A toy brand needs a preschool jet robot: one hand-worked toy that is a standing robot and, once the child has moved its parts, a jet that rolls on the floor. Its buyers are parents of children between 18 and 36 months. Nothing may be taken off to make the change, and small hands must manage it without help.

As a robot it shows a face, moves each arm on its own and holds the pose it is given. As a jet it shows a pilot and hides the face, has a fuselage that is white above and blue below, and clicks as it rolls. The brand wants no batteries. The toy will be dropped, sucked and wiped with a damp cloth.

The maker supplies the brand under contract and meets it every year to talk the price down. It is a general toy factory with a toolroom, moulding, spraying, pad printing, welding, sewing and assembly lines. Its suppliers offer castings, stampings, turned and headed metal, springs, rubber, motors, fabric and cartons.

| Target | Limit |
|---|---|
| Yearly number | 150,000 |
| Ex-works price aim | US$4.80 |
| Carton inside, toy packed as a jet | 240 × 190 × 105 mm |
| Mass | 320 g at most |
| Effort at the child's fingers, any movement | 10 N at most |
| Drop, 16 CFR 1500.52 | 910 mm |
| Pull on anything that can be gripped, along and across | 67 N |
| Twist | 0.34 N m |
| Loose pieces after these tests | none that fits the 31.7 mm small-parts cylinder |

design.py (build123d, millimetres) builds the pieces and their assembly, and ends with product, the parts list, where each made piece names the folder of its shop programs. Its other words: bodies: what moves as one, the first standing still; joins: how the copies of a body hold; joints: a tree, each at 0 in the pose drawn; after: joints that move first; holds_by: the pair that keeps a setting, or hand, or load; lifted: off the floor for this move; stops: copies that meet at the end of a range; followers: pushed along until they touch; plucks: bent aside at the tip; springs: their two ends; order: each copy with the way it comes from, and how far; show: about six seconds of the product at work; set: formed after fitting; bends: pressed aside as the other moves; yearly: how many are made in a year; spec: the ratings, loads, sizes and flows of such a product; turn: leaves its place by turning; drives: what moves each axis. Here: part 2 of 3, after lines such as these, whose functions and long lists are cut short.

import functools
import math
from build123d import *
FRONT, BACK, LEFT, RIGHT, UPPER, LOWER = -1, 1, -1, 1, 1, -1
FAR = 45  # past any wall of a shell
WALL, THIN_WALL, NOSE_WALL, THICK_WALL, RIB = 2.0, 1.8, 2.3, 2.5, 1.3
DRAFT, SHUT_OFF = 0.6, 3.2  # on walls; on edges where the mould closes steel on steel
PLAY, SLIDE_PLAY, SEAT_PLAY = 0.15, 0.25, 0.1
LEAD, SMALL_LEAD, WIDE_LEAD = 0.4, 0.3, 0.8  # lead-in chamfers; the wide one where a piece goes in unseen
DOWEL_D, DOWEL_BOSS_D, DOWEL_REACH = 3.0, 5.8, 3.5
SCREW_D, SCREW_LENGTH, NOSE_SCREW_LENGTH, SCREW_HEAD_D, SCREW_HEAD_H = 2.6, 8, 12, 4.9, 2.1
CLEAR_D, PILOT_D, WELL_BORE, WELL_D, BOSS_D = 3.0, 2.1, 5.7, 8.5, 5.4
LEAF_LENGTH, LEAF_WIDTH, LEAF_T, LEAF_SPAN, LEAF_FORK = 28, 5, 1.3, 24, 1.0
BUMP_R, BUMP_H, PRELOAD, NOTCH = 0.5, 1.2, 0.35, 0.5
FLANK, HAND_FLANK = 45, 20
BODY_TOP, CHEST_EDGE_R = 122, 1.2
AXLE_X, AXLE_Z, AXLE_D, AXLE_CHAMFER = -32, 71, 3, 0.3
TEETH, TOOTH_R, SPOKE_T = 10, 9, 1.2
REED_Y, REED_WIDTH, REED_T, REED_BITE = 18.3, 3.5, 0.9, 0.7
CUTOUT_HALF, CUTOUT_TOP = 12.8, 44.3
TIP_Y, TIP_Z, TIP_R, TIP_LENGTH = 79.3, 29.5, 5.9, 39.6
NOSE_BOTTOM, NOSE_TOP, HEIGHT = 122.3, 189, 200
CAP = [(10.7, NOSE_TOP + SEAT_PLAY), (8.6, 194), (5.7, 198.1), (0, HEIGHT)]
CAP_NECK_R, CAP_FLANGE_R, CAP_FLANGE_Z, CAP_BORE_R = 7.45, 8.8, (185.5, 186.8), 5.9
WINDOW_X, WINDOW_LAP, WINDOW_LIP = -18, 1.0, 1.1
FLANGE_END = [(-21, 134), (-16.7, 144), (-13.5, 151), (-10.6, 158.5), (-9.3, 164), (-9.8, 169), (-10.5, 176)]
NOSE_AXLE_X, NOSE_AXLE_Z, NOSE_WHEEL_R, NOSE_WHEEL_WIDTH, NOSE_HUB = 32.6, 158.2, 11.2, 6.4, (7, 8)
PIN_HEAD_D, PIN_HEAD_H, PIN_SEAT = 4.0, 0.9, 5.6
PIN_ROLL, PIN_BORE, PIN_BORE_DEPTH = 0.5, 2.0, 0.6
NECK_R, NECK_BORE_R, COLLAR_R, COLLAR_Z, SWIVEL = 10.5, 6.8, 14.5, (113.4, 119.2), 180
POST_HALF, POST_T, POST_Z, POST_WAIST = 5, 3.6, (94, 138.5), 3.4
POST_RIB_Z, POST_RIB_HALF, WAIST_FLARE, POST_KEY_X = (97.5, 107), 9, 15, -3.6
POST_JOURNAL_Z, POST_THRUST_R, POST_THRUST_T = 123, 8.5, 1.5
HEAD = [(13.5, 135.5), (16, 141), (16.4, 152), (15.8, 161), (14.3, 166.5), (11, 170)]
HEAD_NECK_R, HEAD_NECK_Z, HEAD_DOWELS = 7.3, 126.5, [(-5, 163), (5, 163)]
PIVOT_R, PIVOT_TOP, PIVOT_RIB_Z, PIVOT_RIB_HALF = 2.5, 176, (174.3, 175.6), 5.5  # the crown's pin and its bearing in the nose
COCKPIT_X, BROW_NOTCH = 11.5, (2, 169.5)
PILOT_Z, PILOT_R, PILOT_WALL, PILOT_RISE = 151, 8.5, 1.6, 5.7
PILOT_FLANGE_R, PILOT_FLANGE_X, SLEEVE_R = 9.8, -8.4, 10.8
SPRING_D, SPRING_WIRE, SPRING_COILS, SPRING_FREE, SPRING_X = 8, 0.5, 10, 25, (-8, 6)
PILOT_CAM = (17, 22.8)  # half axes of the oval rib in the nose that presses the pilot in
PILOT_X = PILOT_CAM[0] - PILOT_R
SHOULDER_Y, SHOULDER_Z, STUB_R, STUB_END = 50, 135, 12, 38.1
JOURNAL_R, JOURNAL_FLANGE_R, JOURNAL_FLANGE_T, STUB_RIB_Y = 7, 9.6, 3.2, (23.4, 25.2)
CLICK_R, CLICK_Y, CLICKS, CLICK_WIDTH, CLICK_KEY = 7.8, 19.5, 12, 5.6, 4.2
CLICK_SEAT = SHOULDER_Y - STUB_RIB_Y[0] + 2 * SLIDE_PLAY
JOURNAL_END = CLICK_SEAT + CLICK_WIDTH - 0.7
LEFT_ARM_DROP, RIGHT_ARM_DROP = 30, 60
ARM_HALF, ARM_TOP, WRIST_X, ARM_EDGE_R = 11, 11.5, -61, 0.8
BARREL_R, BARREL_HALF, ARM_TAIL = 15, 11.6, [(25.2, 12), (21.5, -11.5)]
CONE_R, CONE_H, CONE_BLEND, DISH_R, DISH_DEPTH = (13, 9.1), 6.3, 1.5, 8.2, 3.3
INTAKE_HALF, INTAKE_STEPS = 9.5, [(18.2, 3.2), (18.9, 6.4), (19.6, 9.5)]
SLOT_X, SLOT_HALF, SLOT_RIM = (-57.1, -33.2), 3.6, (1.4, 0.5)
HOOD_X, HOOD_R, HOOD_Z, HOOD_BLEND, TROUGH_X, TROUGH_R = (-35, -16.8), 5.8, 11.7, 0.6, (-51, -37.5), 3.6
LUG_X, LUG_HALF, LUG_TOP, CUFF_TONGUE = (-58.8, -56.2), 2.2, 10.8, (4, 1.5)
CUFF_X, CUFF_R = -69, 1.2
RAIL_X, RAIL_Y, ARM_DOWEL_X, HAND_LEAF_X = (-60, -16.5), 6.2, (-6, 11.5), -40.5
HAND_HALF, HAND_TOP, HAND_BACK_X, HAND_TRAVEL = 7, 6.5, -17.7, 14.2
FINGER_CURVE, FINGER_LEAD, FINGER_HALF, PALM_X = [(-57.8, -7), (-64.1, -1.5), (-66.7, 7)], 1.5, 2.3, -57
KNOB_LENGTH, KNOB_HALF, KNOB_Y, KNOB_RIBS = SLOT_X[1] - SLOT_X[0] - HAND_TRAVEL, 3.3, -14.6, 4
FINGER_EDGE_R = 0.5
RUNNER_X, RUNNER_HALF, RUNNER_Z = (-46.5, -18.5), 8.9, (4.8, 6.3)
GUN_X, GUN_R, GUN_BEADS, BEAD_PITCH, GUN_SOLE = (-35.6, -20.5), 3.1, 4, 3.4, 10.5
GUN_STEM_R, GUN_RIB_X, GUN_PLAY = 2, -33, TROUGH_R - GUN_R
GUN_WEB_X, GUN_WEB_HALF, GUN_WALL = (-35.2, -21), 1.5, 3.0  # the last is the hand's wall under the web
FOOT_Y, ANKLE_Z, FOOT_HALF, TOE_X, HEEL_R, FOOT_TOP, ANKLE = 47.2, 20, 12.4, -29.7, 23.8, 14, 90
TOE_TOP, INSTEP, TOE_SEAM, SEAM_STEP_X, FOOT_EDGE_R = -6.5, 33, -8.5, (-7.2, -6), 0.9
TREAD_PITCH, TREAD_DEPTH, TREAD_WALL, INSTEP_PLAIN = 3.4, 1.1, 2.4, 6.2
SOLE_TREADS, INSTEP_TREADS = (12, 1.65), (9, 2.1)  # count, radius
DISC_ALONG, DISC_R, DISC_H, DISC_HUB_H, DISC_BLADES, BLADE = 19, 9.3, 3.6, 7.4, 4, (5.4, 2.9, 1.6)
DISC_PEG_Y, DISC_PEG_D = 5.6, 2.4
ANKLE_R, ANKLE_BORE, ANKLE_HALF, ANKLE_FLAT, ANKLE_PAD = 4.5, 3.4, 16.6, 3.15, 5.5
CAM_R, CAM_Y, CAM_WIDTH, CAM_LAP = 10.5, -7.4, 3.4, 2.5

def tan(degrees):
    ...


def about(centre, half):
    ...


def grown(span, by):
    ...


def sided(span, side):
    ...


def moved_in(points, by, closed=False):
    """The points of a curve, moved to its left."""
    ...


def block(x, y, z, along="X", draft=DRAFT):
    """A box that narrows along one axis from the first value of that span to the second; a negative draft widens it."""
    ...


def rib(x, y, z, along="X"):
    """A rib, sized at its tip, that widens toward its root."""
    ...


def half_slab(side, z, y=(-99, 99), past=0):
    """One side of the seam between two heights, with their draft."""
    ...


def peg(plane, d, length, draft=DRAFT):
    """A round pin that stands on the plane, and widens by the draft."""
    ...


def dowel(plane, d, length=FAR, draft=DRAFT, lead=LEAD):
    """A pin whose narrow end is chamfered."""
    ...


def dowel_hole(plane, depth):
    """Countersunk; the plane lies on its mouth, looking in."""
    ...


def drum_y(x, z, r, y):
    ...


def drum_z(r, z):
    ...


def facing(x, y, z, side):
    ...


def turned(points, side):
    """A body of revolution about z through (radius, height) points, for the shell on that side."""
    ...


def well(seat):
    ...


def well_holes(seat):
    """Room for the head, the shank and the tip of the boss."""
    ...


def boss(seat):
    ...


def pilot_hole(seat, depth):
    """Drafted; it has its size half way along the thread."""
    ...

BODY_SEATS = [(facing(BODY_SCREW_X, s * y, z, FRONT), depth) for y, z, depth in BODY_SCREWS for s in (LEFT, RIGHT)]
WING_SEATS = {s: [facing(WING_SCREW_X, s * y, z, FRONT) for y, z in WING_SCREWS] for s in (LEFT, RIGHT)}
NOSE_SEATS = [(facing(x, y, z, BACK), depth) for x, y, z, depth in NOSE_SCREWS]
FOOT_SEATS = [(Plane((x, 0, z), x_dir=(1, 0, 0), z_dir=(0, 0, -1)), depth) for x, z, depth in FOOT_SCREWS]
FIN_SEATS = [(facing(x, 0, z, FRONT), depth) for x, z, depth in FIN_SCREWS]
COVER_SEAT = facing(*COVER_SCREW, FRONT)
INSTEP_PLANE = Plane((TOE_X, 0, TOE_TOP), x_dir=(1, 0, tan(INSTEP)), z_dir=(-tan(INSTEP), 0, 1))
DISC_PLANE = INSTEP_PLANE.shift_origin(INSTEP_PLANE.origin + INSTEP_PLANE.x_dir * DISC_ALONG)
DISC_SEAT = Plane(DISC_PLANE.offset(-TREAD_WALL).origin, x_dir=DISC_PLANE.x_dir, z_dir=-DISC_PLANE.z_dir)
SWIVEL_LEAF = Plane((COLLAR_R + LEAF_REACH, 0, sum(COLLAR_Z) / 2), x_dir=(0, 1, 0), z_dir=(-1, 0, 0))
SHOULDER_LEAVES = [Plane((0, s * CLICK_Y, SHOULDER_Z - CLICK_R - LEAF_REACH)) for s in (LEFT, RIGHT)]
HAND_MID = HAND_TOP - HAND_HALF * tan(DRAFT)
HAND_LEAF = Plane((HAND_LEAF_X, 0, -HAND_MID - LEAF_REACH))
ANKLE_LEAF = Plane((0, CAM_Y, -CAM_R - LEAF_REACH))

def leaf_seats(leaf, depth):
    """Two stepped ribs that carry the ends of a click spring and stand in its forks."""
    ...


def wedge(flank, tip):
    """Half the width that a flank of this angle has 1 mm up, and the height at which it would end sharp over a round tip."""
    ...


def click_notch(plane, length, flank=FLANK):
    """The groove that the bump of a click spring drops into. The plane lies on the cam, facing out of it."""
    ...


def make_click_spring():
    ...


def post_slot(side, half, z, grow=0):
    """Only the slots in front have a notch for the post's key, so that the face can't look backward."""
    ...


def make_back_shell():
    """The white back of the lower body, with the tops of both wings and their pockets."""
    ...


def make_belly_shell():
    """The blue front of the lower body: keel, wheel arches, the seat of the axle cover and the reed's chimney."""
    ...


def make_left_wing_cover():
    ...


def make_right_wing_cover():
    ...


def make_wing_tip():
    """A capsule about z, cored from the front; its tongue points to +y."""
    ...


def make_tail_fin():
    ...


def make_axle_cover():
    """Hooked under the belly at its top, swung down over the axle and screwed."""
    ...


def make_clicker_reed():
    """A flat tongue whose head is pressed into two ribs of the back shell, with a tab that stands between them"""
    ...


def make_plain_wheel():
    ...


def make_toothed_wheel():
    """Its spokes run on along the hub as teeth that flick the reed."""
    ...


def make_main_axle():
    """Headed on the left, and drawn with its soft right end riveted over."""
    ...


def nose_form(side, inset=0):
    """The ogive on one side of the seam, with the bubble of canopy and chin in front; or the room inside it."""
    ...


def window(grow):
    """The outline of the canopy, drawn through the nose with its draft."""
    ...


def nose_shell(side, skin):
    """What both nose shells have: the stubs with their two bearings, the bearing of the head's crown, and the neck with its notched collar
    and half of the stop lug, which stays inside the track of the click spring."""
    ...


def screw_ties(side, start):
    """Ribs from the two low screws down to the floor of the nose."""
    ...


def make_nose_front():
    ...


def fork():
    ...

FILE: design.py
def pin_holes(reach=FAR):
    """Counterbored and countersunk for the pin's head on the left, and counterbored for its rolled end on the right."""
    left, right = [drum_y(NOSE_AXLE_X, NOSE_AXLE_Z, (AXLE_D + PLAY) / 2, sided((NOSE_HUB[1] / 2, reach), s))
                   + drum_y(NOSE_AXLE_X, NOSE_AXLE_Z, PIN_HEAD_D / 2 + PLAY, sided((PIN_SEAT, reach), s)) for s in (LEFT, RIGHT)]
    mouth = Plane((NOSE_AXLE_X, -PIN_SEAT, NOSE_AXLE_Z), x_dir=(0, 0, -1), z_dir=(0, 1, 0))
    return [left + peg(mouth, AXLE_D + PLAY + 2 * SMALL_LEAD, 2 * SMALL_LEAD, -45), right]


def pilot_cam():
    """An oval rib that presses the pilot in as the window turns away from him."""
    with BuildPart() as cam:
        add(rib((0, FAR), about(0, FAR), about(PILOT_Z, RIB / 2)))
        with BuildSketch(Plane.XY.offset(PILOT_Z)):
            Ellipse(*PILOT_CAM[::-1], rotation=90)
        extrude(amount=WALL, both=True, mode=Mode.SUBTRACT)
    return cam.part


def make_nose_back():
    with BuildPart() as fittings:
        add([well(seat) for seat, _ in NOSE_SEATS])
        add([*screw_ties(BACK, SEAT_PLAY), pilot_cam()])
        add(nose_form(BACK, WINDOW_LIP) + block((0, -FAR), about(0, FAR), (0, HEIGHT)), mode=Mode.INTERSECT)
    with BuildPart() as shell:
        add(nose_shell(BACK, [nose_form(BACK), fork()]))
        add(fittings.part)
        add(drum_y(NOSE_AXLE_X, NOSE_AXLE_Z, NOSE_WHEEL_R + 0.4, about(0, NOSE_WHEEL_WIDTH / 2 + 0.5)), mode=Mode.SUBTRACT)
        add([hole for seat, _ in NOSE_SEATS for hole in well_holes(seat)], mode=Mode.SUBTRACT)
        add(pin_holes(), mode=Mode.SUBTRACT)
    return shell.part


def behind_flange(by=0):
    """Takes the feather edge off the canopy's flange."""
    with BuildPart() as waste:
        with BuildSketch(Plane.XZ):
            with BuildLine():
                edge = Spline(*[(x - by, z) for x, z in FLANGE_END])
                Polyline(edge @ 1, (FAR, (edge @ 1).Y), (FAR, (edge @ 0).Y), edge @ 0)
            make_face()
        extrude(amount=FAR, both=True)
    return waste.part


def make_canopy():
    with BuildPart() as pane:
        add(window(-SEAT_PLAY) & nose_form(FRONT))
        add(window(WINDOW_LAP) & nose_form(FRONT, WINDOW_LIP + SEAT_PLAY / 2))  # flange
        add(nose_form(FRONT, NOSE_WALL), mode=Mode.SUBTRACT)
        add(behind_flange(), mode=Mode.SUBTRACT)
    return pane.part


def make_nose_cap():
    """A dome whose neck and flange are caught between the nose shells."""
    seat, (low, under) = CAP[0][1], CAP_FLANGE_Z
    with BuildPart() as cap:
        with BuildSketch(Plane.XZ):
            with BuildLine():
                dome = Spline(*CAP, tangents=[(-0.45, 1), (-1, 0)])
                inside = Bezier((0, HEIGHT - NOSE_WALL), (CAP_BORE_R - 2, HEIGHT - NOSE_WALL), (CAP_BORE_R, HEIGHT - 3 * WALL), (CAP_BORE_R, seat + WALL))
                Line(dome @ 1, inside @ 0)
                Polyline(inside @ 1, (CAP_BORE_R + 0.1, low), (CAP_FLANGE_R, low), (CAP_FLANGE_R, under), (CAP_NECK_R, under),
                         (CAP_NECK_R, seat), dome @ 0)
            make_face()
        revolve(axis=Axis.Z)
    return cap.part


def make_nose_wheel():
    rim, bore, (hub_d, hub_width) = NOSE_WHEEL_R - 3.4, AXLE_D / 2 + PLAY, NOSE_HUB
    with BuildPart() as wheel:
        with BuildSketch(Plane.XZ):
            with BuildLine():
                tyre = Bezier((NOSE_WHEEL_R, 0), (NOSE_WHEEL_R - 0.1, NOSE_WHEEL_WIDTH / 2), (rim + 0.6, NOSE_WHEEL_WIDTH / 2))
                Polyline(tyre @ 1, (rim + 0.2, NOSE_WHEEL_WIDTH / 2), (rim, WALL / 2), (hub_d / 2 + 0.1, WALL / 2), (hub_d / 2, hub_width / 2),
                         (bore + LEAD, hub_width / 2), (bore, hub_width / 2 - LEAD), (bore, 0), tyre @ 0)
            make_face()
            mirror(about=Plane.XZ)
        revolve(axis=Axis.Z)
    return wheel.part


PIN_GRIP = 2 * PIN_SEAT
PIN_HEAD = [(AXLE_D / 2, -SMALL_LEAD), (AXLE_D / 2 + SMALL_LEAD, 0), (PIN_HEAD_D / 2, 0), (PIN_HEAD_D / 2, PIN_HEAD_H - AXLE_CHAMFER),
            (PIN_HEAD_D / 2 - AXLE_CHAMFER, PIN_HEAD_H), (0, PIN_HEAD_H)]
PIN_HOLLOW = [(0, PIN_BORE_DEPTH - PIN_GRIP), (PIN_BORE / 2, PIN_BORE_DEPTH - PIN_GRIP)]


def make_nose_pin():
    """A semi-tubular rivet, drawn with its chamfered end rolled over."""
    end = -PIN_GRIP - PIN_ROLL
    with BuildPart() as pin:
        with BuildSketch(Plane.XZ) as section:
            Polygon(*PIN_HOLLOW, (PIN_BORE / 2, end), (PIN_HEAD_D / 2, end), (PIN_HEAD_D / 2, -PIN_GRIP), (AXLE_D / 2, -PIN_GRIP), *PIN_HEAD, align=None)
            fillet(section.vertices().group_by(Axis.Y)[0], AXLE_CHAMFER)
        revolve(axis=Axis.Z)
    return pin.part


# ---------------------------------------------------------------- head, pilot and post

def head_form(side, inset=0):
    past, (bottom, top) = 0.5 if inset else 0, (HEAD[0][1], HEAD[-1][1])
    with BuildPart() as form:
        add(turned(moved_in(HEAD, inset), side))
        add(half_slab(side, (bottom + inset + 0.05, top - inset - 0.05), past=past), mode=Mode.INTERSECT)
        neck = (HEAD_NECK_Z + inset, bottom - THIN_WALL + inset if inset else bottom + 1)
        add(drum_z(HEAD_NECK_R - inset, grown(neck, 1)) & half_slab(side, (neck[0], bottom if inset else neck[1]), past=past))
        if not inset:
            add(drum_z(PIVOT_R, (top - 1, PIVOT_TOP + 1)) & half_slab(side, (bottom, PIVOT_TOP)))
        if side == BACK:
            split(bisect_by=Plane.YZ.offset(COCKPIT_X - inset), keep=Keep.BOTTOM)
    return form.part


def head_slots(side, grow=0):
    """The post passes the floor of the head; the floor of the neck stands in its waist."""
    return [post_slot(side, POST_HALF, about(HEAD[0][1], 2 * WALL), grow), post_slot(side, POST_WAIST, (HEAD_NECK_Z - 0.5, HEAD_NECK_Z + 2 * WALL), grow)]


def spring_seat(x, side):
    """A cross of ribs that the pilot's spring stands on, with a smaller cross inside its coils."""
    with BuildPart() as seat:
        for start, half in ((x, SPRING_D / 2 + 0.3), (x - side * 2 * WALL, SPRING_D / 2 - SPRING_WIRE - SLIDE_PLAY)):
            add(rib((start, x + side * FAR / 3), about(0, half), about(PILOT_Z, RIB / 2 - 0.1)))
            add(rib((start, x + side * FAR / 3), about(0, RIB / 2 - 0.1), about(PILOT_Z, half)))
    return seat.part


def make_face_half():
    with BuildPart() as fittings:
        add([dowel(facing(DOWEL_REACH, y, z, FRONT), DOWEL_D) for y, z in HEAD_DOWELS])
        add(spring_seat(SPRING_X[0], FRONT))
        add(head_form(FRONT, THIN_WALL / 2) + block((0, FAR), about(0, FAR), (0, HEIGHT)), mode=Mode.INTERSECT)
    with BuildPart() as face:
        add(head_form(FRONT))
        add([head_form(FRONT, THIN_WALL), *head_slots(FRONT)], mode=Mode.SUBTRACT)
        add(fittings.part)
        with Locations((-HEAD[-1][0] - 2.2, 0, BROW_NOTCH[1])):
            Sphere(BROW_NOTCH[0], mode=Mode.SUBTRACT)
    return face.part


def pilot_bore(grow=0):
    return peg(facing(COCKPIT_X + 1, 0, PILOT_Z, FRONT), 2 * (PILOT_R + SLIDE_PLAY + grow), COCKPIT_X - PILOT_FLANGE_X)


def make_cockpit_half():
    with BuildPart() as fittings:
        add([peg(facing(0, y, z, BACK), DOWEL_BOSS_D, FAR) for y, z in HEAD_DOWELS])
        add(peg(facing(PILOT_FLANGE_X + PILOT_RISE, 0, PILOT_Z, BACK), 2 * SLEEVE_R, FAR))
        add(head_form(BACK, THIN_WALL / 2) + block((0, -FAR), about(0, FAR), (0, HEIGHT)), mode=Mode.INTERSECT)
    with BuildPart() as cockpit:
        add(head_form(BACK))
        add([head_form(BACK, THIN_WALL), *head_slots(BACK)], mode=Mode.SUBTRACT)
        add(fittings.part)
        add(pilot_bore(), mode=Mode.SUBTRACT)
        add([dowel_hole(facing(0, y, z, BACK), COCKPIT_X - WALL) for y, z in HEAD_DOWELS], mode=Mode.SUBTRACT)
    return cockpit.part


def pilot_form(inset=0):
    end = PILOT_FLANGE_X - PILOT_WALL - (1 if inset else 0)
    with BuildPart() as form:
        with BuildSketch(Plane.XY.offset(PILOT_Z)):
            with BuildLine():
                dome = CenterArc((PILOT_X, 0), PILOT_R - inset, 0, 90 - DRAFT)
                Polyline(dome @ 1, (end, (dome @ 1).Y + (PILOT_X - end) * tan(DRAFT)), (end, 0), dome @ 0)
            make_face()
        revolve(axis=Axis((0, 0, PILOT_Z), (1, 0, 0)))
    return form.part


def make_pilot():
    """A helmeted cup, drawn pressed in; its flange stops on the cockpit's sleeve."""
    with BuildPart() as pilot:
        add(pilot_form())
        add(peg(facing(PILOT_FLANGE_X, 0, PILOT_Z, FRONT), 2 * PILOT_FLANGE_R, PILOT_WALL))
        add(pilot_form(PILOT_WALL), mode=Mode.SUBTRACT)
        add(spring_seat(SPRING_X[1], BACK) & pilot_form(PILOT_WALL / 2))
    return pilot.part


def make_pilot_spring():
    with BuildPart() as spring:
        with BuildSketch():
            Circle(SPRING_D / 2)
            Circle(SPRING_D / 2 - SPRING_WIRE, mode=Mode.SUBTRACT)
        extrude(amount=SPRING_X[1] - SPRING_X[0])
    return spring.part


def make_centre_post():
    """A ribbed bar, cemented in the head, that keys it to the lower body. Its upper disc runs in the nose's neck; the lower one keeps the head
    at its height until the body is closed"""
    waists = [about(POST_RIB_Z[0], RIB / 2 + SEAT_PLAY), (HEAD_NECK_Z - SEAT_PLAY, HEAD_NECK_Z + THIN_WALL + SEAT_PLAY)]
    discs = [(NECK_BORE_R - PLAY, about(POST_JOURNAL_Z, THIN_WALL / 2)), (POST_THRUST_R, about(sum(COLLAR_Z) / 2, POST_THRUST_T / 2))]
    with BuildPart() as post:
        with BuildSketch(Plane.YZ):
            with Locations((0, sum(POST_Z) / 2)):
                RectangleRounded(2 * POST_HALF, POST_Z[1] - POST_Z[0], 1)
        extrude(amount=POST_T / 2, both=True)
        for s in (FRONT, BACK):
            with BuildSketch(facing(s * POST_T / 2, 0, sum(POST_Z) / 2, -s)):
                SlotOverall(POST_Z[1] - POST_Z[0] - 2 * THIN_WALL, 2 * (POST_WAIST - 1.2))
            extrude(amount=(POST_T - THIN_WALL) / 2, taper=3, mode=Mode.SUBTRACT)
            add([drum_z(r, grown(z, 1)) & half_slab(s, z) for r, z in discs])
        for s in (LEFT, RIGHT):  # waists, flared toward both faces
            with BuildSketch(Plane.XZ.offset(s * POST_WAIST)):
                for low, high in waists:
                    flare = POST_T * tan(WAIST_FLARE)
                    Polygon((0, low), (POST_T, low - flare), (POST_T, high + flare), (0, high), align=None)
                mirror(about=Plane.YZ)
            extrude(amount=s * POST_HALF, mode=Mode.SUBTRACT)
        add(block((0, POST_KEY_X), about(0, RIB / 2), grown(POST_Z, -1)))
    return post.part


# ---------------------------------------------------------------- arms and hands

def arm_slab(side, y, x=(-99, 99), past=0, top=FAR):
    """One side of the arm's seam between two faces, with their draft."""
    return block(x, y, (-side * past, side * top), "Z")


def barrel(side, inset=0):
    """The shoulder block: a drum with a tapering tail."""
    past = 0.5 if inset else 0
    with BuildPart() as form:
        with BuildSketch(Plane.XZ):
            corners = [(x - inset, z - math.copysign(inset, z)) for x, z in ARM_TAIL]
            touches = [math.atan2(z, x) + math.copysign(math.acos((BARREL_R - inset) / math.hypot(x, z)), z) for x, z in corners]
            upper, lower = [((BARREL_R - inset) * math.cos(a), (BARREL_R - inset) * math.sin(a)) for a in touches]
            with BuildLine():
                ThreePointArc(upper, (inset - BARREL_R, 0), lower)
                Polyline(lower, *corners[::-1], upper)
            make_face()
        extrude(amount=FAR / 2, both=True)
        add(arm_slab(side, about(0, BARREL_HALF - inset), (-FAR, INTAKE_STEPS[0][0] - inset if inset else FAR), past), mode=Mode.INTERSECT)
        if not inset:
            fillet(form.edges().filter_by(lambda e: abs(e.center().Z) > 0.1 and (abs(e.center().Y) > 1 or e.center().X > BARREL_R)), 0.5)
    return form.part


def hood(inset=0):
    """The cowl that the gun draws back under."""
    r, centre = HOOD_R - inset, HOOD_X[1] - HOOD_R
    with BuildPart() as cowl:
        with BuildSketch(Plane.XY.offset(HOOD_Z - 0.3)):
            with BuildLine():
                end = CenterArc((centre, 0), r, 0, 90)
                Polyline(end @ 1, (TROUGH_X[1], r), (TROUGH_X[1], 0), end @ 0)
            make_face()
        revolve(axis=Axis((0, 0, HOOD_Z - 0.3), (1, 0, 0)), revolution_arc=180)
        if inset:
            extrude(cowl.faces().sort_by(Axis.Z)[0], amount=HOOD_Z - HAND_TOP, taper=-1)
        else:
            add(arm_slab(UPPER, about(0, FAR), (HOOD_X[0], 0)), mode=Mode.INTERSECT)
    return cowl.part


def trough(grow=0):
    return peg(Plane((TROUGH_X[0] - grow, 0, HOOD_Z), x_dir=(0, 0, 1), z_dir=(1, 0, 0)), 2 * (TROUGH_R + grow), HOOD_X[0] - TROUGH_X[0] + grow, 0)


def web_slot(grow=0):
    """In the floor of the trough, for the web under the gun"""
    span = (GUN_WEB_X[0] - HAND_TRAVEL - GUN_PLAY - grow, HOOD_X[0] - 1)
    return block(span, about(0, GUN_WEB_HALF + GUN_PLAY + grow), (HOOD_Z - TROUGH_R + WIDE_LEAD + 2 * grow, HAND_TOP - 1), "Z", -SHUT_OFF)


def dish(grow=0):
    radius = (DISH_R ** 2 + DISH_DEPTH ** 2) / (2 * DISH_DEPTH)
    with BuildPart() as bowl:
        with Locations((0, -BARREL_HALF - CONE_H + DISH_DEPTH - radius, 0)):
            Sphere(radius + grow, rotation=(0, 0, -90))
    return bowl.part


def intake(side, grow=0):
    """The stepped mouth in the tail of the shoulder."""
    with BuildPart() as mouth:
        for x, z in INTAKE_STEPS:
            add(block((x - grow, ARM_TAIL[0][0] + 1), about(0, INTAKE_HALF + grow), (-side, side * (z + grow)), "Z"))
    return mouth.part


def knob_slot(side, grow=0, out=1):
    with BuildPart() as slot:
        add(arm_slab(side, (-ARM_HALF - out, 1.2 * THIN_WALL - ARM_HALF), grown(SLOT_X, grow + SLOT_HALF * tan(DRAFT)), 0.5, SLOT_HALF + grow))
        fillet(slot.faces().sort_by(Axis.Z)[::side][-1].edges().filter_by(Axis.Y), ARM_EDGE_R + grow)
    return slot.part


def lug_window(side, grow=0):
    return block(grown(LUG_X, PLAY + grow), about(0, LUG_HALF + PLAY + grow), (side * (ARM_TOP - 2 * WALL), side * (ARM_TOP + 0.3)), "Z", 0)


def arm_room(side, grow=0):
    wall = THIN_WALL - grow
    with BuildPart() as room:
        add(arm_slab(side, about(0, ARM_HALF - wall), (WRIST_X - 1, 0), 0.5, ARM_TOP - wall))
        add(barrel(side, wall + SEAT_PLAY))
        if side == UPPER:
            add(trough(RIB - grow), mode=Mode.SUBTRACT)
            add([hood(wall), web_slot(grow)])
        add(peg(Plane((0, wall - BARREL_HALF + 1, 0), z_dir=(0, -1, 0)), 2 * (CONE_R[0] - 0.8 - wall / 2), CONE_H, -20)
            & arm_slab(side, (-BARREL_HALF - CONE_H + DISH_DEPTH + 1.4 - grow, 0), past=0.5))
        add(drum_y(0, 0, JOURNAL_R - WALL + grow, (0, FAR)) & arm_slab(side, (1, CLICK_SEAT - wall), past=0.5))
        add(arm_slab(side, (2, JOURNAL_END - wall), about(0, CLICK_KEY - wall), 0.5, CLICK_KEY - wall))
    return room.part


def journal(side):
    """Half of the shoulder's axle, with its flange and the square for the click wheel"""
    flange = SHOULDER_Y - STUB_END + THICK_WALL + SLIDE_PLAY
    with BuildPart() as axle:
        add(drum_y(0, 0, JOURNAL_R, (0, FAR)) & arm_slab(side, (ARM_HALF - 1, CLICK_SEAT)))
        add(drum_y(0, 0, JOURNAL_FLANGE_R, (0, FAR)) & arm_slab(side, (flange, flange + JOURNAL_FLANGE_T)))
        add(arm_slab(side, (CLICK_SEAT - 1, JOURNAL_END), about(0, CLICK_KEY), top=CLICK_KEY))
        chamfer(axle.faces().sort_by(Axis.Y)[-1].edges().filter_by(lambda e: abs(e.center().Z) > 1), LEAD)
    return axle.part


def arm_half(side):
    """The upper or lower shell of the left arm."""
    with BuildPart() as forearm:
        add(arm_slab(side, about(0, ARM_HALF), (WRIST_X, 0), top=ARM_TOP))
        fillet(forearm.edges().filter_by(Axis.X).filter_by(lambda e: abs(e.center().Z) > 1), ARM_EDGE_R)
        if side == UPPER:
            add(hood())
            fillet(forearm.faces().filter_by(lambda f: f.inner_wires())[0].inner_wires()[0].edges().filter_by(lambda e: e.center().X > HOOD_X[0] + 1), HOOD_BLEND)
    with BuildPart() as styling:
        with BuildSketch() as cone:
            foot, top = -BARREL_HALF, -BARREL_HALF - CONE_H
            Polygon((0, foot + 0.5), (0, top), (CONE_R[1], top), (CONE_R[0] + 0.1, foot + 0.2), (BARREL_R - 0.8, foot + 0.3), (BARREL_R - 0.8, foot + 0.5), align=None)
            fillet(cone.vertices().filter_by(lambda v: abs(v.X - CONE_R[0]) < 0.2), CONE_BLEND)
            fillet(cone.vertices().filter_by(lambda v: abs(v.X - CONE_R[1]) < 0.01), ARM_EDGE_R)
        revolve(axis=Axis.Y)
        add(knob_slot(side, *SLOT_RIM))
        add(arm_slab(side, (-BARREL_HALF - CONE_H + 0.05, 0)), mode=Mode.INTERSECT)
    with BuildPart() as fittings:
        for s in (LEFT, RIGHT):  # unbroken rails for the hand, which follow its draft
            add(rib(RAIL_X, about(s * RAIL_Y, RIB / 2), (side * (HAND_TOP - 1), side * (ARM_TOP - 1)), "Z"))
        add(hand_slab(about(0, HAND_TOP + PLAY), (-99, 0)), mode=Mode.SUBTRACT)
        for s in (FRONT, BACK):  # webs that carry the journal's walls through the shoulder block
            web = sided((JOURNAL_R - WALL + SEAT_PLAY * 2, JOURNAL_R - SLIDE_PLAY), s)
            add(rib(web, (THICK_WALL + 1 - BARREL_HALF, BARREL_HALF), (0, side * BARREL_R), "Z") & barrel(side, THIN_WALL / 2))
        for x in ARM_DOWEL_X:
            pin = dowel(Plane((x, 0, -DOWEL_REACH)), DOWEL_D) if side == UPPER else peg(Plane((x, 0, 0), z_dir=(0, 0, -1)), DOWEL_BOSS_D, FAR)
            walls = barrel(side, THIN_WALL / 2) + arm_slab(side, about(0, ARM_HALF - 1), (WRIST_X, BARREL_R), FAR / 4, ARM_TOP - 1)
            add(pin & walls)
        if side == LOWER:
            add(leaf_seats(HAND_LEAF, ARM_TOP - 1 + HAND_LEAF.origin.Z))
    with BuildPart() as shell:
        add([forearm.part, barrel(side), styling.part, journal(side)])
        if side == UPPER:
            add(trough(), mode=Mode.SUBTRACT)
        add(arm_room(side), mode=Mode.SUBTRACT)
        add([dish(), intake(side), knob_slot(side), lug_window(side)], mode=Mode.SUBTRACT)
        add(fittings.part)
        if side == LOWER:
            add([dowel_hole(Plane((x, 0, 0), z_dir=(0, 0, -1)), ARM_TOP - WALL) for x in ARM_DOWEL_X], mode=Mode.SUBTRACT)
    return shell.part


def make_left_arm_top():
    with BuildPart() as shell:
        add(arm_half(UPPER))
    return shell.part


def make_left_arm_bottom():
    with BuildPart() as shell:
        add(arm_half(LOWER))
    return shell.part


def make_right_arm_top():
    with BuildPart() as shell:
        add(arm_half(UPPER).mirror(Plane.XZ))
    return shell.part


def make_right_arm_bottom():
    with BuildPart() as shell:
        add(arm_half(LOWER).mirror(Plane.XZ))
    return shell.part


def make_click_wheel():
    """Twelve notches, cemented on the square end of the journal"""
    spread, depth = wedge(FLANK, NOTCH)
    with BuildPart() as wheel:
        with BuildSketch():
            Circle(CLICK_R)
            with PolarLocations(CLICK_R - depth, CLICKS, start_angle=180 / CLICKS):
                Polygon((0, 0), (1, -spread), (1, spread), align=None, mode=Mode.SUBTRACT)
        extrude(amount=CLICK_WIDTH, taper=DRAFT)
        with BuildSketch():
            Rectangle(2 * (CLICK_KEY + PLAY), 2 * (CLICK_KEY + PLAY), rotation=180 / CLICKS)
        extrude(amount=CLICK_WIDTH, taper=DRAFT, mode=Mode.SUBTRACT)
        chamfer(wheel.faces().sort_by(Axis.Z)[0].inner_wires()[0].edges(), LEAD)
    return wheel.part


def cuff_room(grow=0):
    """The hollow, and the mouth with its lead-in for the fingers."""
    floor, wide, high = CUFF_X + THIN_WALL - grow, HAND_HALF + 0.5 + grow, HAND_TOP + 0.5 + grow
    with BuildPart() as room:
        add(block((WRIST_X + 1, CUFF_X - 1), about(0, wide), about(0, high)))
        add(block((floor, floor - 2 * LEAD), about(0, wide + LEAD), about(0, high + LEAD), draft=45))
        add(block((WRIST_X + 1, floor), about(0, ARM_HALF - THIN_WALL + grow), about(0, ARM_TOP - THIN_WALL + grow)))
    return room.part


def make_cuff():
    under = ARM_TOP - THIN_WALL - SEAT_PLAY
    with BuildPart() as cuff:
        add(block((WRIST_X - SEAT_PLAY, CUFF_X), about(0, ARM_HALF), about(0, ARM_TOP), draft=1.5))
        fillet(cuff.edges().filter_by(lambda e: e.center().X < WRIST_X - 1), CUFF_R)
        add(cuff_room(), mode=Mode.SUBTRACT)
        for s in (UPPER, LOWER):  # tongues, whose lugs stand in the windows of the arm
            add(rib((LUG_X[1], CUFF_X + 1), about(0, CUFF_TONGUE[0]), sided((under - CUFF_TONGUE[1], under - SEAT_PLAY), s)))
            add(rib((WRIST_X - SEAT_PLAY, CUFF_X + 1), about(0, CUFF_TONGUE[0] - 0.5), sided((under - 0.5, under + 0.5), s)))
            add(block(LUG_X, about(0, LUG_HALF), sided((under - 0.5, LUG_TOP), s), draft=0))
            chamfer(cuff.faces().filter_by(lambda f: abs(f.center().Z - s * LUG_TOP) < 0.01 and f.center().X > WRIST_X)[0].edges(), SMALL_LEAD)
    return cuff.part


def hand_slab(z, x=(-99, HAND_BACK_X), end=-FAR):
    """Between two faces of the hand, with their draft toward its outer side."""
    return block(x, (HAND_HALF, end), z, "Y")


def hand_plan(lead, inset=0):
    """The hand seen from above, curving in to the fingertips."""
    with BuildPart() as plan:
        with BuildSketch():
            with BuildLine():
                curve = ThreePointArc(*[(x - lead + inset, max(y, inset - HAND_HALF)) for x, y in FINGER_CURVE])
                Polyline(curve @ 1, ((curve @ 1).X, HAND_HALF + 1), (0, HAND_HALF + 1), (0, inset - HAND_HALF), curve @ 0)
            make_face()
        extrude(amount=FAR / 4, both=True)
    return plan.part


def hand_room(grow=0):
    wall, knob = THIN_WALL - grow, SLOT_X[1] - KNOB_LENGTH / 2
    with BuildPart() as room:
        ends = [-99, *about(PALM_X, RIB / 2 - grow), *about(GUN_RIB_X, RIB / 2 - grow), HAND_BACK_X - wall]
        for x in zip(ends[::2], ends[1::2]):
            add(block(x, (HAND_HALF + 0.5, -FAR), about(0, HAND_TOP - wall), "Y"))
        add(hand_plan(0, wall), mode=Mode.INTERSECT)
        # the thicker wall under the gun
        add(rib((GUN_WEB_X[0] - RIB, HAND_BACK_X), (HAND_HALF + 0.5, -HAND_HALF), (HAND_TOP - GUN_WALL + grow, HAND_TOP), "Y"), mode=Mode.SUBTRACT)
        add(block(about(knob, KNOB_LENGTH / 2 - wall), (wall + 1 - HAND_HALF, KNOB_Y + wall + 0.4), about(0, KNOB_HALF - wall + 0.2), "Y"))
    return room.part


def gun_relief(grow=0):
    """A shallow flat on the palm side of the gun, drafted for the half of the mould that forms that side"""
    ends = block(grown(GUN_X, 1 + grow), (ARM_HALF, 0), about(0, FAR), "Y", SHUT_OFF)
    return ends & block(about(0, FAR), (ARM_HALF, -1), (HAND_MID - LEAD - grow, FAR), "Y")


def gun():
    """Four beads on a stem. A web under their whole length ties them to the hand."""
    with BuildPart() as beads:
        with BuildSketch(Plane.XY.offset(HOOD_Z)):
            with Locations(*[(GUN_X[0] + BEAD_PITCH * (k + 0.5), GUN_R - BEAD_PITCH / 2 - 0.15) for k in range(GUN_BEADS)]):
                Circle(BEAD_PITCH / 2 + 0.15)
            with Locations((GUN_X[0], 0)):
                Rectangle(GUN_X[1] - GUN_X[0], GUN_STEM_R, align=(Align.MIN, Align.MIN))
                Rectangle(FAR, FAR, align=(Align.MIN, Align.MIN), mode=Mode.INTERSECT)
        revolve(axis=Axis((0, 0, HOOD_Z), (1, 0, 0)))
        split(bisect_by=Plane.XY.offset(GUN_SOLE))
        with BuildSketch(Plane.XY.offset(HAND_TOP - 1)):
            with Locations((sum(GUN_WEB_X) / 2, 0)):
                SlotOverall(GUN_WEB_X[1] - GUN_WEB_X[0], 2 * GUN_WEB_HALF)
        extrude(amount=HOOD_Z - HAND_TOP + 1)
    return beads.part


def runner(side, way):
    """A wall of the slide runs on to the side of the arm, which guides it"""
    with BuildPart() as flange:
        add(block(RUNNER_X, (way * (HAND_HALF - 1), way * RUNNER_HALF), sided(RUNNER_Z, side), "Y"))
        chamfer(flange.faces().sort_by(Axis.Y)[::way][-1].edges(), LEAD)
    return flange.part


def make_left_hand():
    """Three fingers, the slide, its ribbed knob and the gun, in one moulding."""
    pitch = KNOB_LENGTH / KNOB_RIBS
    with BuildPart() as knob:
        with BuildSketch():
            with Locations((SLOT_X[1] - KNOB_LENGTH / 2, KNOB_Y + pitch / 2)):
                Rectangle(KNOB_LENGTH + 0.1, -KNOB_Y - HAND_HALF, align=(Align.CENTER, Align.MIN))
                with GridLocations(pitch, 0, KNOB_RIBS, 1):
                    Circle(pitch / 2 + 0.15)
        extrude(amount=FAR / 4, both=True)
        with BuildPart(mode=Mode.INTERSECT) as outline:
            add(block((SLOT_X[1] - KNOB_LENGTH, SLOT_X[1]), (1 - HAND_HALF, -FAR), about(0, KNOB_HALF), "Y"))
            fillet(outline.edges().sort_by(SortBy.LENGTH)[-4:], ARM_EDGE_R)
    with BuildPart() as hand:
        for lead, half, back in ((0, HAND_TOP, HAND_BACK_X), (FINGER_LEAD, FINGER_HALF, PALM_X)):
            with BuildPart() as fingers:
                add(hand_plan(lead) & hand_slab(about(0, half), (-99, back)))
                fillet(fingers.faces().filter_by(GeomType.CYLINDER)[0].edges().filter_by(lambda e: abs(e.center().Z) > 1), FINGER_EDGE_R)
        chamfer(hand.faces().sort_by(Axis.X)[-1].edges().filter_by(lambda e: abs(e.center().Z) > 1), LEAD)
        add([knob.part, *[runner(s, way) for s in (UPPER, LOWER) for way in (LEFT, RIGHT)]])
        add([hand_room(), gun_relief()], mode=Mode.SUBTRACT)
        add(gun())
        for x in (HAND_LEAF_X, HAND_LEAF_X + HAND_TRAVEL):
            add(click_notch(Plane((x, 0, -HAND_MID), x_dir=(1, 0, 0), z_dir=(0, -tan(1), -1)), FAR / 2, HAND_FLANK), mode=Mode.SUBTRACT)
    return hand.part

def make_right_hand():
    with BuildPart() as hand:
        add(make_left_hand().mirror(Plane.XZ))
    return hand.part


# ---------------------------------------------------------------- feet

def foot_form(side, inset=0):
    """The whole foot, drafted for its upper half or its sole; or the room inside it."""
    tread, wall = inset * TREAD_WALL / WALL, inset
    heel, top, sole = HEEL_R - wall, FOOT_TOP - wall, tread - ANKLE_Z
    toe_x = TOE_X + wall
    instep_z = TOE_TOP + wall * tan(INSTEP) - tread / math.cos(math.radians(INSTEP))
    lean = side * tan(1)
    with BuildPart() as form:
        with BuildSketch(Plane.XZ):
            with BuildLine():
                arc = ThreePointArc((math.sqrt(heel ** 2 - sole ** 2), sole), (heel, 0), (math.sqrt(heel ** 2 - top ** 2), top))
                Polyline(arc @ 1, (toe_x + (top - instep_z) / tan(INSTEP), top), (toe_x + (instep_z - TOE_SEAM) * lean, instep_z),
                         (toe_x + (sole - TOE_SEAM) * lean, sole), arc @ 0)
            make_face()
        extrude(amount=FAR / 2, both=True)
        start = (TOE_SEAM if side == UPPER else 0) - side * FAR
        add(block(about(0, FAR), about(0, FOOT_HALF - wall + FAR * tan(DRAFT)), (start, side * FAR), "Z"), mode=Mode.INTERSECT)
        if not inset:
            fillet(form.edges(), FOOT_EDGE_R)
    return form.part


def foot_side(side, reach=0):
    """All that lies on one side of the foot's stepped seam."""
    shift = -side * reach
    with BuildPart() as part:
        with BuildSketch(Plane.XZ):
            seam = [(-2 * FAR, TOE_SEAM + shift), (SEAM_STEP_X[0] - shift, TOE_SEAM + shift), (SEAM_STEP_X[1] - shift, shift), (2 * FAR, shift)]
            Polygon(*[*seam, (2 * FAR, side * 2 * FAR), (-2 * FAR, side * 2 * FAR)][::side], align=None)
        extrude(amount=2 * FAR, both=True)
    return part.part


def treads(plane, first, count, radius):
    """Grooves that leave rounded ribs in the face that the plane lies on."""
    with BuildPart() as grooves:
        with BuildSketch(Plane(plane.origin, x_dir=plane.x_dir, z_dir=-plane.y_dir)):
            with Locations((first + TREAD_PITCH * (count - 1) / 2, 0)):
                Rectangle(TREAD_PITCH * count, 2 * TREAD_DEPTH)
                with Locations((0, 0.1 - radius)):
                    with GridLocations(TREAD_PITCH, 0, count + 1, 1):
                        Circle(radius, mode=Mode.SUBTRACT)
        extrude(amount=FOOT_HALF + 1, both=True)
    return grooves.part


def ankle_bore(grow=0):
    return drum_y(0, 0, ANKLE_R + PLAY + grow, about(0, FOOT_HALF + 0.5))


def disc_holes(grow=0):
    """Oblongs in the line of draw, through which the disc's screw and pegs pass aslant"""
    slope, reach = math.radians(INSTEP), TREAD_WALL + 1
    play = 2 * (SEAT_PLAY + reach * tan(3) + grow)
    with BuildPart() as holes:
        with BuildSketch(Plane(DISC_PLANE.offset(-TREAD_WALL / 2).origin - Vector(0, 0, reach))):
            for y, d in ((0, CLEAR_D - SEAT_PLAY), (-DISC_PEG_Y, DISC_PEG_D), (DISC_PEG_Y, DISC_PEG_D)):
                with Locations((0, y)):
                    SlotOverall(d * math.cos(slope) + TREAD_WALL * math.sin(slope) + play + SEAT_PLAY, d + play)
        extrude(amount=2 * reach, taper=3)
    return holes.part


def make_foot_top():
    with BuildPart() as fittings:
        add([boss(seat) for seat, _ in FOOT_SEATS])
        add(rib(about(0, CAM_R), about(CAM_Y, WALL / 2), (CAM_LAP, FAR), "Z") - ankle_bore(0.5))  # both stops of the ankle
        add(foot_form(UPPER, WALL / 2), mode=Mode.INTERSECT)
    with BuildPart() as foot:
        add(foot_form(UPPER))
        add(treads(INSTEP_PLANE, INSTEP_PLAIN, *INSTEP_TREADS) - peg(DISC_PLANE.offset(-WALL), DISC_R, 2 * WALL, -40), mode=Mode.SUBTRACT)
        add(foot_form(UPPER, WALL), mode=Mode.SUBTRACT)
        add(foot_side(UPPER), mode=Mode.INTERSECT)
        add(fittings.part)
        add([ankle_bore(), disc_holes(), *[pilot_hole(seat, depth) for seat, depth in FOOT_SEATS]], mode=Mode.SUBTRACT)
    return foot.part


def make_sole():
    with BuildPart() as fittings:
        add([well(seat) for seat, _ in FOOT_SEATS])
        add(leaf_seats(ANKLE_LEAF, ANKLE_Z))
        add(foot_form(LOWER, WALL / 2), mode=Mode.INTERSECT)
    with BuildPart() as sole:
        add(foot_form(LOWER))
        add(treads(Plane((0, 0, -ANKLE_Z), x_dir=(1, 0, 0), z_dir=(0, 0, -1)), TOE_X + TREAD_PITCH, *SOLE_TREADS), mode=Mode.SUBTRACT)
        add(foot_form(LOWER, WALL), mode=Mode.SUBTRACT)
        add(foot_side(LOWER), mode=Mode.INTERSECT)
        add(fittings.part)
        add([ankle_bore(), *[hole for seat, _ in FOOT_SEATS for hole in well_holes(seat)]], mode=Mode.SUBTRACT)
    return sole.part


def make_ankle_axle():
    """Keyed in the wing by its flats. Its sector has a notch for each pose, and the two ends of it stop the quarter turn"""
    with BuildPart() as axle:
        for s in (LEFT, RIGHT):
            start = Plane((0, CAM_Y, 0), x_dir=(1, 0, 0), z_dir=(0, s, 0))
            add(peg(start, 2 * ANKLE_R, ANKLE_HALF - s * CAM_Y, -DRAFT))
        with BuildSketch(Plane.XZ.offset(-CAM_Y)):
            Circle(CAM_R)
            with Locations((-CAM_LAP, CAM_LAP)):
                Rectangle(FAR, FAR, align=(Align.MIN, Align.MAX), mode=Mode.INTERSECT)
        extrude(amount=CAM_WIDTH / 2, both=True)
        for s in (LEFT, RIGHT):
            end = (s * (CUTOUT_HALF - SEAT_PLAY), s * FAR)
            add(drum_y(0, 0, CAM_R, sorted(end)) - block(about(0, ANKLE_FLAT), end, about(0, ANKLE_FLAT), "Y"), mode=Mode.SUBTRACT)
            add(peg(Plane((0, 0, 0), x_dir=(1, 0, 0), z_dir=(0, s, 0)), ANKLE_BORE, FAR), mode=Mode.SUBTRACT)
        add(click_notch(Plane((0, CAM_Y, -CAM_R), x_dir=(1, 0, 0), z_dir=(0, 0, -1)), LEAF_WIDTH), mode=Mode.SUBTRACT)
        add(click_notch(Plane((CAM_R, CAM_Y, 0), x_dir=(0, 0, 1), z_dir=(1, 0, 0)), LEAF_WIDTH), mode=Mode.SUBTRACT)
    return axle.part


def make_foot_disc():
    """A little fan in its ring, screwed on from inside the foot; two pegs keep it from being unscrewed."""
    with BuildPart() as blade:
        with BuildSketch(Plane.XY.offset(1)):
            with Locations((DISC_R - 1.2 - BLADE[0] / 2, 0)):
                SlotOverall(BLADE[0] + 1, BLADE[1])
        extrude(amount=BLADE[2] + 0.8, taper=3)
        fillet(blade.faces().sort_by(Axis.Z)[-1].edges(), 1.1)
    with BuildPart() as disc:
        with BuildSketch(Plane.XZ) as section:
            Polygon((0, DISC_HUB_H - 1.2), (PILOT_D / 2, DISC_HUB_H - 1.2), (PILOT_D / 2, 0), (DISC_R, 0), (DISC_R - 0.1, DISC_H), (DISC_R - 1.4, DISC_H),
                    (DISC_R - 1.5, RIB), (BOSS_D / 2 + 0.2, RIB), (BOSS_D / 2, DISC_HUB_H), (0, DISC_HUB_H), align=None)
            fillet(section.vertices().filter_by(lambda v: v.X > 2 and v.Y > 2), 0.5)
        revolve(axis=Axis.Z)
        with PolarLocations(0, DISC_BLADES, start_angle=20):
            add(blade.part)
        add([dowel(Plane((0, s * DISC_PEG_Y, 0), z_dir=(0, 0, -1)), DISC_PEG_D, TREAD_WALL - SEAT_PLAY, -DRAFT, SMALL_LEAD) for s in (LEFT, RIGHT)])
    return disc.part


def make_screw(length=SCREW_LENGTH):
    with BuildPart() as screw:
        with BuildSketch(Plane.XZ):
            Polygon((0, -length), (0.25, -length), (SCREW_D / 2, 2.1 - length), (SCREW_D / 2, 0), (SCREW_HEAD_D / 2, 0),
                    (SCREW_HEAD_D / 2, 1.25), (1.65, SCREW_HEAD_H), (0, SCREW_HEAD_H), align=None)
        revolve(axis=Axis.Z)
        with BuildSketch(Plane.XY.offset(SCREW_HEAD_H)):
            Rectangle(2.6, 0.6)
            Rectangle(0.6, 2.6)
        extrude(amount=-1.2, mode=Mode.SUBTRACT)
    return screw.part


def make_nose_screw():
    return make_screw(NOSE_SCREW_LENGTH)


# Places
LEFT_ARM = Location((0, -SHOULDER_Y, SHOULDER_Z), (0, -LEFT_ARM_DROP, 0))
RIGHT_ARM = Location((0, SHOULDER_Y, SHOULDER_Z), (0, -RIGHT_ARM_DROP, 0))
ARMS = [LEFT_ARM, RIGHT_ARM]
CLICK_WHEELS = [arm * Plane((0, s * CLICK_SEAT, 0), x_dir=(1, 0, 0), z_dir=(0, s, 0)).location * Rot(Z=-180 / CLICKS) for arm, s in zip(ARMS, (RIGHT, LEFT))]
FEET = [Location((0, s * FOOT_Y, ANKLE_Z)) for s in (LEFT, RIGHT)]

if __name__ == "__main__":
    leaf, screw, nose_screw, cuff, tip = make_click_spring(), make_screw(), make_nose_screw(), make_cuff(), make_wing_tip()
    foot_top, sole, ankle_axle, disc, click_wheel = make_foot_top(), make_sole(), make_ankle_axle(), make_foot_disc(), make_click_wheel()
    assembly = Compound(children=[
        Location() * make_back_shell(),  # Back shell-1
        Location() * make_belly_shell(),  # Belly shell-1
        Location() * make_left_wing_cover(),  # Left wing cover-1
        Location() * make_right_wing_cover(),  # Right wing cover-1
        Location((0, -TIP_Y, TIP_Z)) * tip,  # Wing tip-1
        Location((0, TIP_Y, TIP_Z), (180, 0, 0)) * tip,  # Wing tip-2
        Location() * make_tail_fin(),  # Tail fin-1
        Location() * make_axle_cover(),  # Axle cover-1
        Location((0, REED_Y, AXLE_Z)) * make_clicker_reed(),  # Clicker reed-1
        Location((AXLE_X, 0, AXLE_Z), (90, 0, 0)) * make_main_axle(),  # Main axle-1
        Location((AXLE_X, 0, AXLE_Z), (90, 0, 0)) * make_plain_wheel(),  # Plain wheel-1
        Location((AXLE_X, 0, AXLE_Z), (-90, 0, 180 / TEETH)) * make_toothed_wheel(),  # Toothed wheel-1
        Location() * make_centre_post(),  # Centre post-1
        Location() * make_face_half(),  # Face half-1
        Location() * make_cockpit_half(),  # Cockpit half-1
        Location() * make_pilot(),  # Pilot-1
        facing(SPRING_X[0], 0, PILOT_Z, BACK).location * make_pilot_spring(),  # Pilot spring-1
        Location() * make_nose_front(),  # Nose front-1
        Location() * make_nose_back(),  # Nose back-1
        Location() * make_canopy(),  # Canopy-1
        Location() * make_nose_cap(),  # Nose cap-1
        Location((NOSE_AXLE_X, 0, NOSE_AXLE_Z), (90, 0, 0)) * make_nose_wheel(),  # Nose wheel-1
        Location((NOSE_AXLE_X, -PIN_SEAT, NOSE_AXLE_Z), (90, 0, 0)) * make_nose_pin(),  # Nose pin-1
        LEFT_ARM * make_left_arm_top(),  # Left arm top-1
        LEFT_ARM * make_left_arm_bottom(),  # Left arm bottom-1
        RIGHT_ARM * make_right_arm_top(),  # Right arm top-1
        RIGHT_ARM * make_right_arm_bottom(),  # Right arm bottom-1
        *[place * click_wheel for place in CLICK_WHEELS],  # Click wheel
        *[arm * cuff for arm in ARMS],  # Cuff
        LEFT_ARM * make_left_hand(),  # Left hand-1
        RIGHT_ARM * make_right_hand(),  # Right hand-1
        *[foot * foot_top for foot in FEET],  # Foot top
        *[foot * sole for foot in FEET],  # Sole
        *[foot * ankle_axle for foot in FEET],  # Ankle axle
        *[foot * DISC_PLANE.location * disc for foot in FEET],  # Foot disc
        SWIVEL_LEAF.location * leaf,  # Click spring-1
        *[plane.location * leaf for plane in SHOULDER_LEAVES],  # Click spring
        *[arm * HAND_LEAF.location * leaf for arm in ARMS],  # Click spring
        *[foot * ANKLE_LEAF.location * leaf for foot in FEET],  # Click spring
        *[seat.location * screw for seat, _ in BODY_SEATS],  # Screw
        *[seat.location * screw for s in (LEFT, RIGHT) for seat in WING_SEATS[s]],  # Screw
        COVER_SEAT.location * screw,  # Screw-11
        *[seat.location * screw for seat, _ in FIN_SEATS],  # Screw
        *[foot * seat.location * screw for foot in FEET for seat in (FOOT_SEATS[0][0], FOOT_SEATS[1][0], DISC_SEAT)],  # Screw
        *[seat.location * nose_screw for seat, _ in NOSE_SEATS],  # Nose screw
    ])

WHITE, BLUE, YELLOW, RED = "#f2f1ea plastic", "#0f78d4 plastic", "#f7cf0c plastic", "#cf1c1c plastic"


def moulded(name, finish, material="ABS", **more):
    return {name: {"folder": name.lower().replace(" ", "_"), "material": material, "finish": finish, **more}}


def copies(name, *numbers):
    return [f"{name}-{n}" for n in numbers]


def put(names, way, travel=60):
    return {"put": names, "from": list(way), "travel": travel}


def arm_group(side, n, s, drop):
    up = (-math.sin(math.radians(drop)), 0, math.cos(math.radians(drop)))
    return {"group": f"{side.lower()} arm", "steps": [
        {"put": [f"{side} arm bottom-1"]}, put(copies("Click spring", n + 3), up), put([f"{side} hand-1", f"Cuff-{n}"], up),
        put([f"{side} arm top-1"], up), put([f"Click wheel-{n}"], (0, -s, 0))]}


def foot_groups(side, n):
    screw = 11 + 3 * n
    return [{"group": f"{side} instep", "steps": [
                {"put": [f"Foot top-{n}"]}, put([f"Foot disc-{n}"], DISC_PLANE.z_dir), put(copies("Screw", screw + 2), DISC_SEAT.z_dir)]},
            {"group": f"{side} foot", "steps": [
                {"put": [f"Sole-{n}"]}, put(copies("Click spring", n + 5), UP), put([f"Ankle axle-{n}"], UP), put([f"@{side} instep"], UP),
                put(copies("Screw", screw, screw + 1), DOWN)]}]


UP, DOWN, AHEAD, BEHIND, ACROSS, LEFTWARD = (0, 0, 1), (0, 0, -1), (-1, 0, 0), (1, 0, 0), (0, 1, 0), (0, -1, 0)
ABUSE_PULL, ABUSE_TWIST = 67, 0.34
POCKET_STOP = 237.7  # from level, over the top, until the forearm lies on the roof of its pocket
SIDES = [("Left", 1, LEFT, LEFT_ARM_DROP), ("Right", 2, RIGHT, RIGHT_ARM_DROP)]
ARMS_LEVEL = {f"{side.lower()} shoulder": drop for side, _, _, drop in SIDES}
ARMS_UP = {name: drop + 90 for name, drop in ARMS_LEVEL.items()}
ARMS_STOWED = {name: drop + 270 for name, drop in ARMS_LEVEL.items()}

product = {
    "name": "Transforming jet robot toy",
    "yearly": 150000,
    "pieces": {
        **moulded("Back shell", WHITE), **moulded("Belly shell", BLUE), **moulded("Left wing cover", WHITE), **moulded("Right wing cover", WHITE),
        **moulded("Wing tip", RED), **moulded("Tail fin", BLUE), **moulded("Axle cover", BLUE),
        **moulded("Plain wheel", YELLOW, "PP"), **moulded("Toothed wheel", YELLOW, "PP"), **moulded("Nose wheel", YELLOW),
        **moulded("Centre post", WHITE), **moulded("Face half", BLUE), **moulded("Cockpit half", WHITE), **moulded("Pilot", BLUE),
        **moulded("Nose front", WHITE), **moulded("Nose back", BLUE), **moulded("Canopy", "clear", "PC"), **moulded("Nose cap", RED),
        **moulded("Left arm top", YELLOW), **moulded("Left arm bottom", YELLOW), **moulded("Right arm top", YELLOW), **moulded("Right arm bottom", YELLOW),
        **moulded("Click wheel", YELLOW), **moulded("Cuff", BLUE), **moulded("Left hand", RED), **moulded("Right hand", RED),
        **moulded("Foot top", BLUE), **moulded("Sole", BLUE), **moulded("Foot disc", YELLOW), **moulded("Ankle axle", WHITE, "acetal (POM)"),
        **moulded("Click spring", WHITE, "acetal (POM)", flexible=True), **moulded("Clicker reed", WHITE, "acetal (POM)", flexible=True),
        "Main axle": {"folder": "main_axle", "material": "bolt steel 23MnB4", "finish": "nickel", "set": True},
        "Nose pin": {"folder": "nose_pin", "material": "cold-heading steel C10C", "finish": "nickel", "set": True},
        "Pilot spring": {"folder": "pilot_spring", "material": "stainless steel 304", "finish": "stainless steel"},
        "Screw": {"bought": "TAPPING 2.6x8"},
        "Nose screw": {"bought": "TAPPING 2.6x12"},
    },
    "bodies": {
        "fuselage": ["Back shell-1", "Belly shell-1"],
        "nose": ["Nose front-1", "Nose back-1", "Canopy-1", "Nose cap-1", "Nose pin-1", *copies("Click spring", 2, 3), *copies("Nose screw", 1, 2, 3)],
        **{f"{side.lower()} arm": [f"{side} arm top-1", f"{side} arm bottom-1", f"Click wheel-{n}", f"Cuff-{n}", f"Click spring-{n + 3}"] for side, n, _, _ in SIDES},
        **{f"{side.lower()} hand": [f"{side} hand-1"] for side, _, _, _ in SIDES},
        **{f"{side.lower()} foot": [f"Foot top-{n}", f"Sole-{n}", f"Foot disc-{n}", f"Click spring-{n + 5}", *copies("Screw", *range(11 + 3 * n, 14 + 3 * n))]
           for side, n, _, _ in SIDES},
        "main wheels": ["Main axle-1", "Plain wheel-1", "Toothed wheel-1"],
        "nose wheel": ["Nose wheel-1"],
        "pilot": ["Pilot-1"],
    },
    "joins": [["Nose pin-1", "Nose back-1", "stake"], ["Main axle-1", "Plain wheel-1", "press"], ["Main axle-1", "Toothed wheel-1", "press"],
              ["Clicker reed-1", "Back shell-1", "press"], ["Canopy-1", "Nose front-1", "glue"], ["Face half-1", "Cockpit half-1", "glue"],
              ["Centre post-1", "Face half-1", "glue"], ["Centre post-1", "Cockpit half-1", "glue"],
              *[[*pair, "glue"] for side, n, _, _ in SIDES for pair in ((f"{side} arm top-1", f"{side} arm bottom-1"),
                                                                       (f"Click wheel-{n}", f"{side} arm top-1"), (f"Click wheel-{n}", f"{side} arm bottom-1"))]],
    "joints": [
        {"name": "swivel", "type": "hinge", "on": "fuselage", "moves": "nose", "at": [0, 0, BODY_TOP], "axis": UP, "range": [0, SWIVEL],
         "after": ARMS_LEVEL, "holds_by": ["Click spring-1", "Nose back-1"]},
        # A shoulder turns from hanging to hanging. The robot's arm hangs in its pocket at the low end, and stops on the pocket's roof 32 degrees
        # before the high end; the jet's is stowed at the high end, and stops on that roof 32 degrees before the low one.
        *[{"name": f"{side.lower()} shoulder", "type": "hinge", "on": "nose", "moves": f"{side.lower()} arm", "at": [0, s * STUB_END, SHOULDER_Z],
           "axis": ACROSS, "range": [drop - 90, drop + 270], "holds_by": [f"Click spring-{n + 1}", f"Click wheel-{n}"]} for side, n, s, drop in SIDES],
        *[{"name": f"{side.lower()} hand slide", "type": "slide", "on": f"{side.lower()} arm", "moves": f"{side.lower()} hand",
           "at": list((ARMS[n - 1] * Pos(HAND_LEAF_X, 0, 0)).position), "axis": list(-Plane(ARMS[n - 1]).x_dir), "range": [0, HAND_TRAVEL],
           "holds_by": [f"Click spring-{n + 3}", f"{side} hand-1"]} for side, n, _, _ in SIDES],
        *[{"name": f"{side.lower()} ankle", "type": "hinge", "on": "fuselage", "moves": f"{side.lower()} foot", "at": [0, s * FOOT_Y, ANKLE_Z],
           "axis": [0, -1, 0], "range": [0, ANKLE], "lifted": True, "holds_by": [f"Click spring-{n + 5}", f"Ankle axle-{n}"]} for side, n, s, _ in SIDES],
        {"name": "main wheels", "type": "hinge", "on": "fuselage", "moves": "main wheels", "at": [AXLE_X, 0, AXLE_Z], "axis": ACROSS},
        {"name": "nose wheel", "type": "hinge", "on": "nose", "moves": "nose wheel", "at": [NOSE_AXLE_X, 0, NOSE_AXLE_Z], "axis": ACROSS},
        {"name": "pilot", "type": "slide", "on": "fuselage", "moves": "pilot", "at": [0, 0, PILOT_Z], "axis": BEHIND, "range": [0, PILOT_RISE]},
    ],
    "stops": [{"joint": "swivel", "at": at, "between": [half, "Belly shell-1"]} for at, half in ((0, "Nose front-1"), (SWIVEL, "Nose back-1"))]
             + [{"joint": f"{side.lower()} shoulder", "at": drop + POCKET_STOP, "between": [f"{side} arm top-1", "Back shell-1"]} for side, _, _, drop in SIDES]
             + [{"joint": f"{side.lower()} hand slide", "at": at, "between": [f"{side} hand-1", f"{side} arm top-1"]} for side, _, _, _ in SIDES for at in (0, HAND_TRAVEL)]
             + [{"joint": f"{side.lower()} ankle", "at": at, "between": [f"Foot top-{n}", f"Ankle axle-{n}"]} for side, n, _, _ in SIDES for at in (0, ANKLE)],
    "followers": [{"joint": "pilot", "between": ["Pilot-1", "Nose back-1", "Nose front-1", "Canopy-1"], "toward": 1}],
    "springs": [{"copy": "Pilot spring-1", "from": ["fuselage", [SPRING_X[0], 0, PILOT_Z]], "to": ["pilot", [SPRING_X[1], 0, PILOT_Z]]}],
    "plucks": [["Clicker reed-1", "Toothed wheel-1"]],
    "drives": [],  # a child's hand moves every axis
    "bends": [["Clicker reed-1", "Toothed wheel-1"], ["Click spring-1", "Nose back-1"], ["Click spring-1", "Nose front-1"],
              *[[f"Click spring-{n + 1}", f"Click wheel-{n}"] for n in (1, 2)],
              *[[f"Click spring-{n + 3}", f"{side} hand-1"] for side, n, _, _ in SIDES], *[[f"Click spring-{n + 5}", f"Ankle axle-{n}"] for n in (1, 2)]],
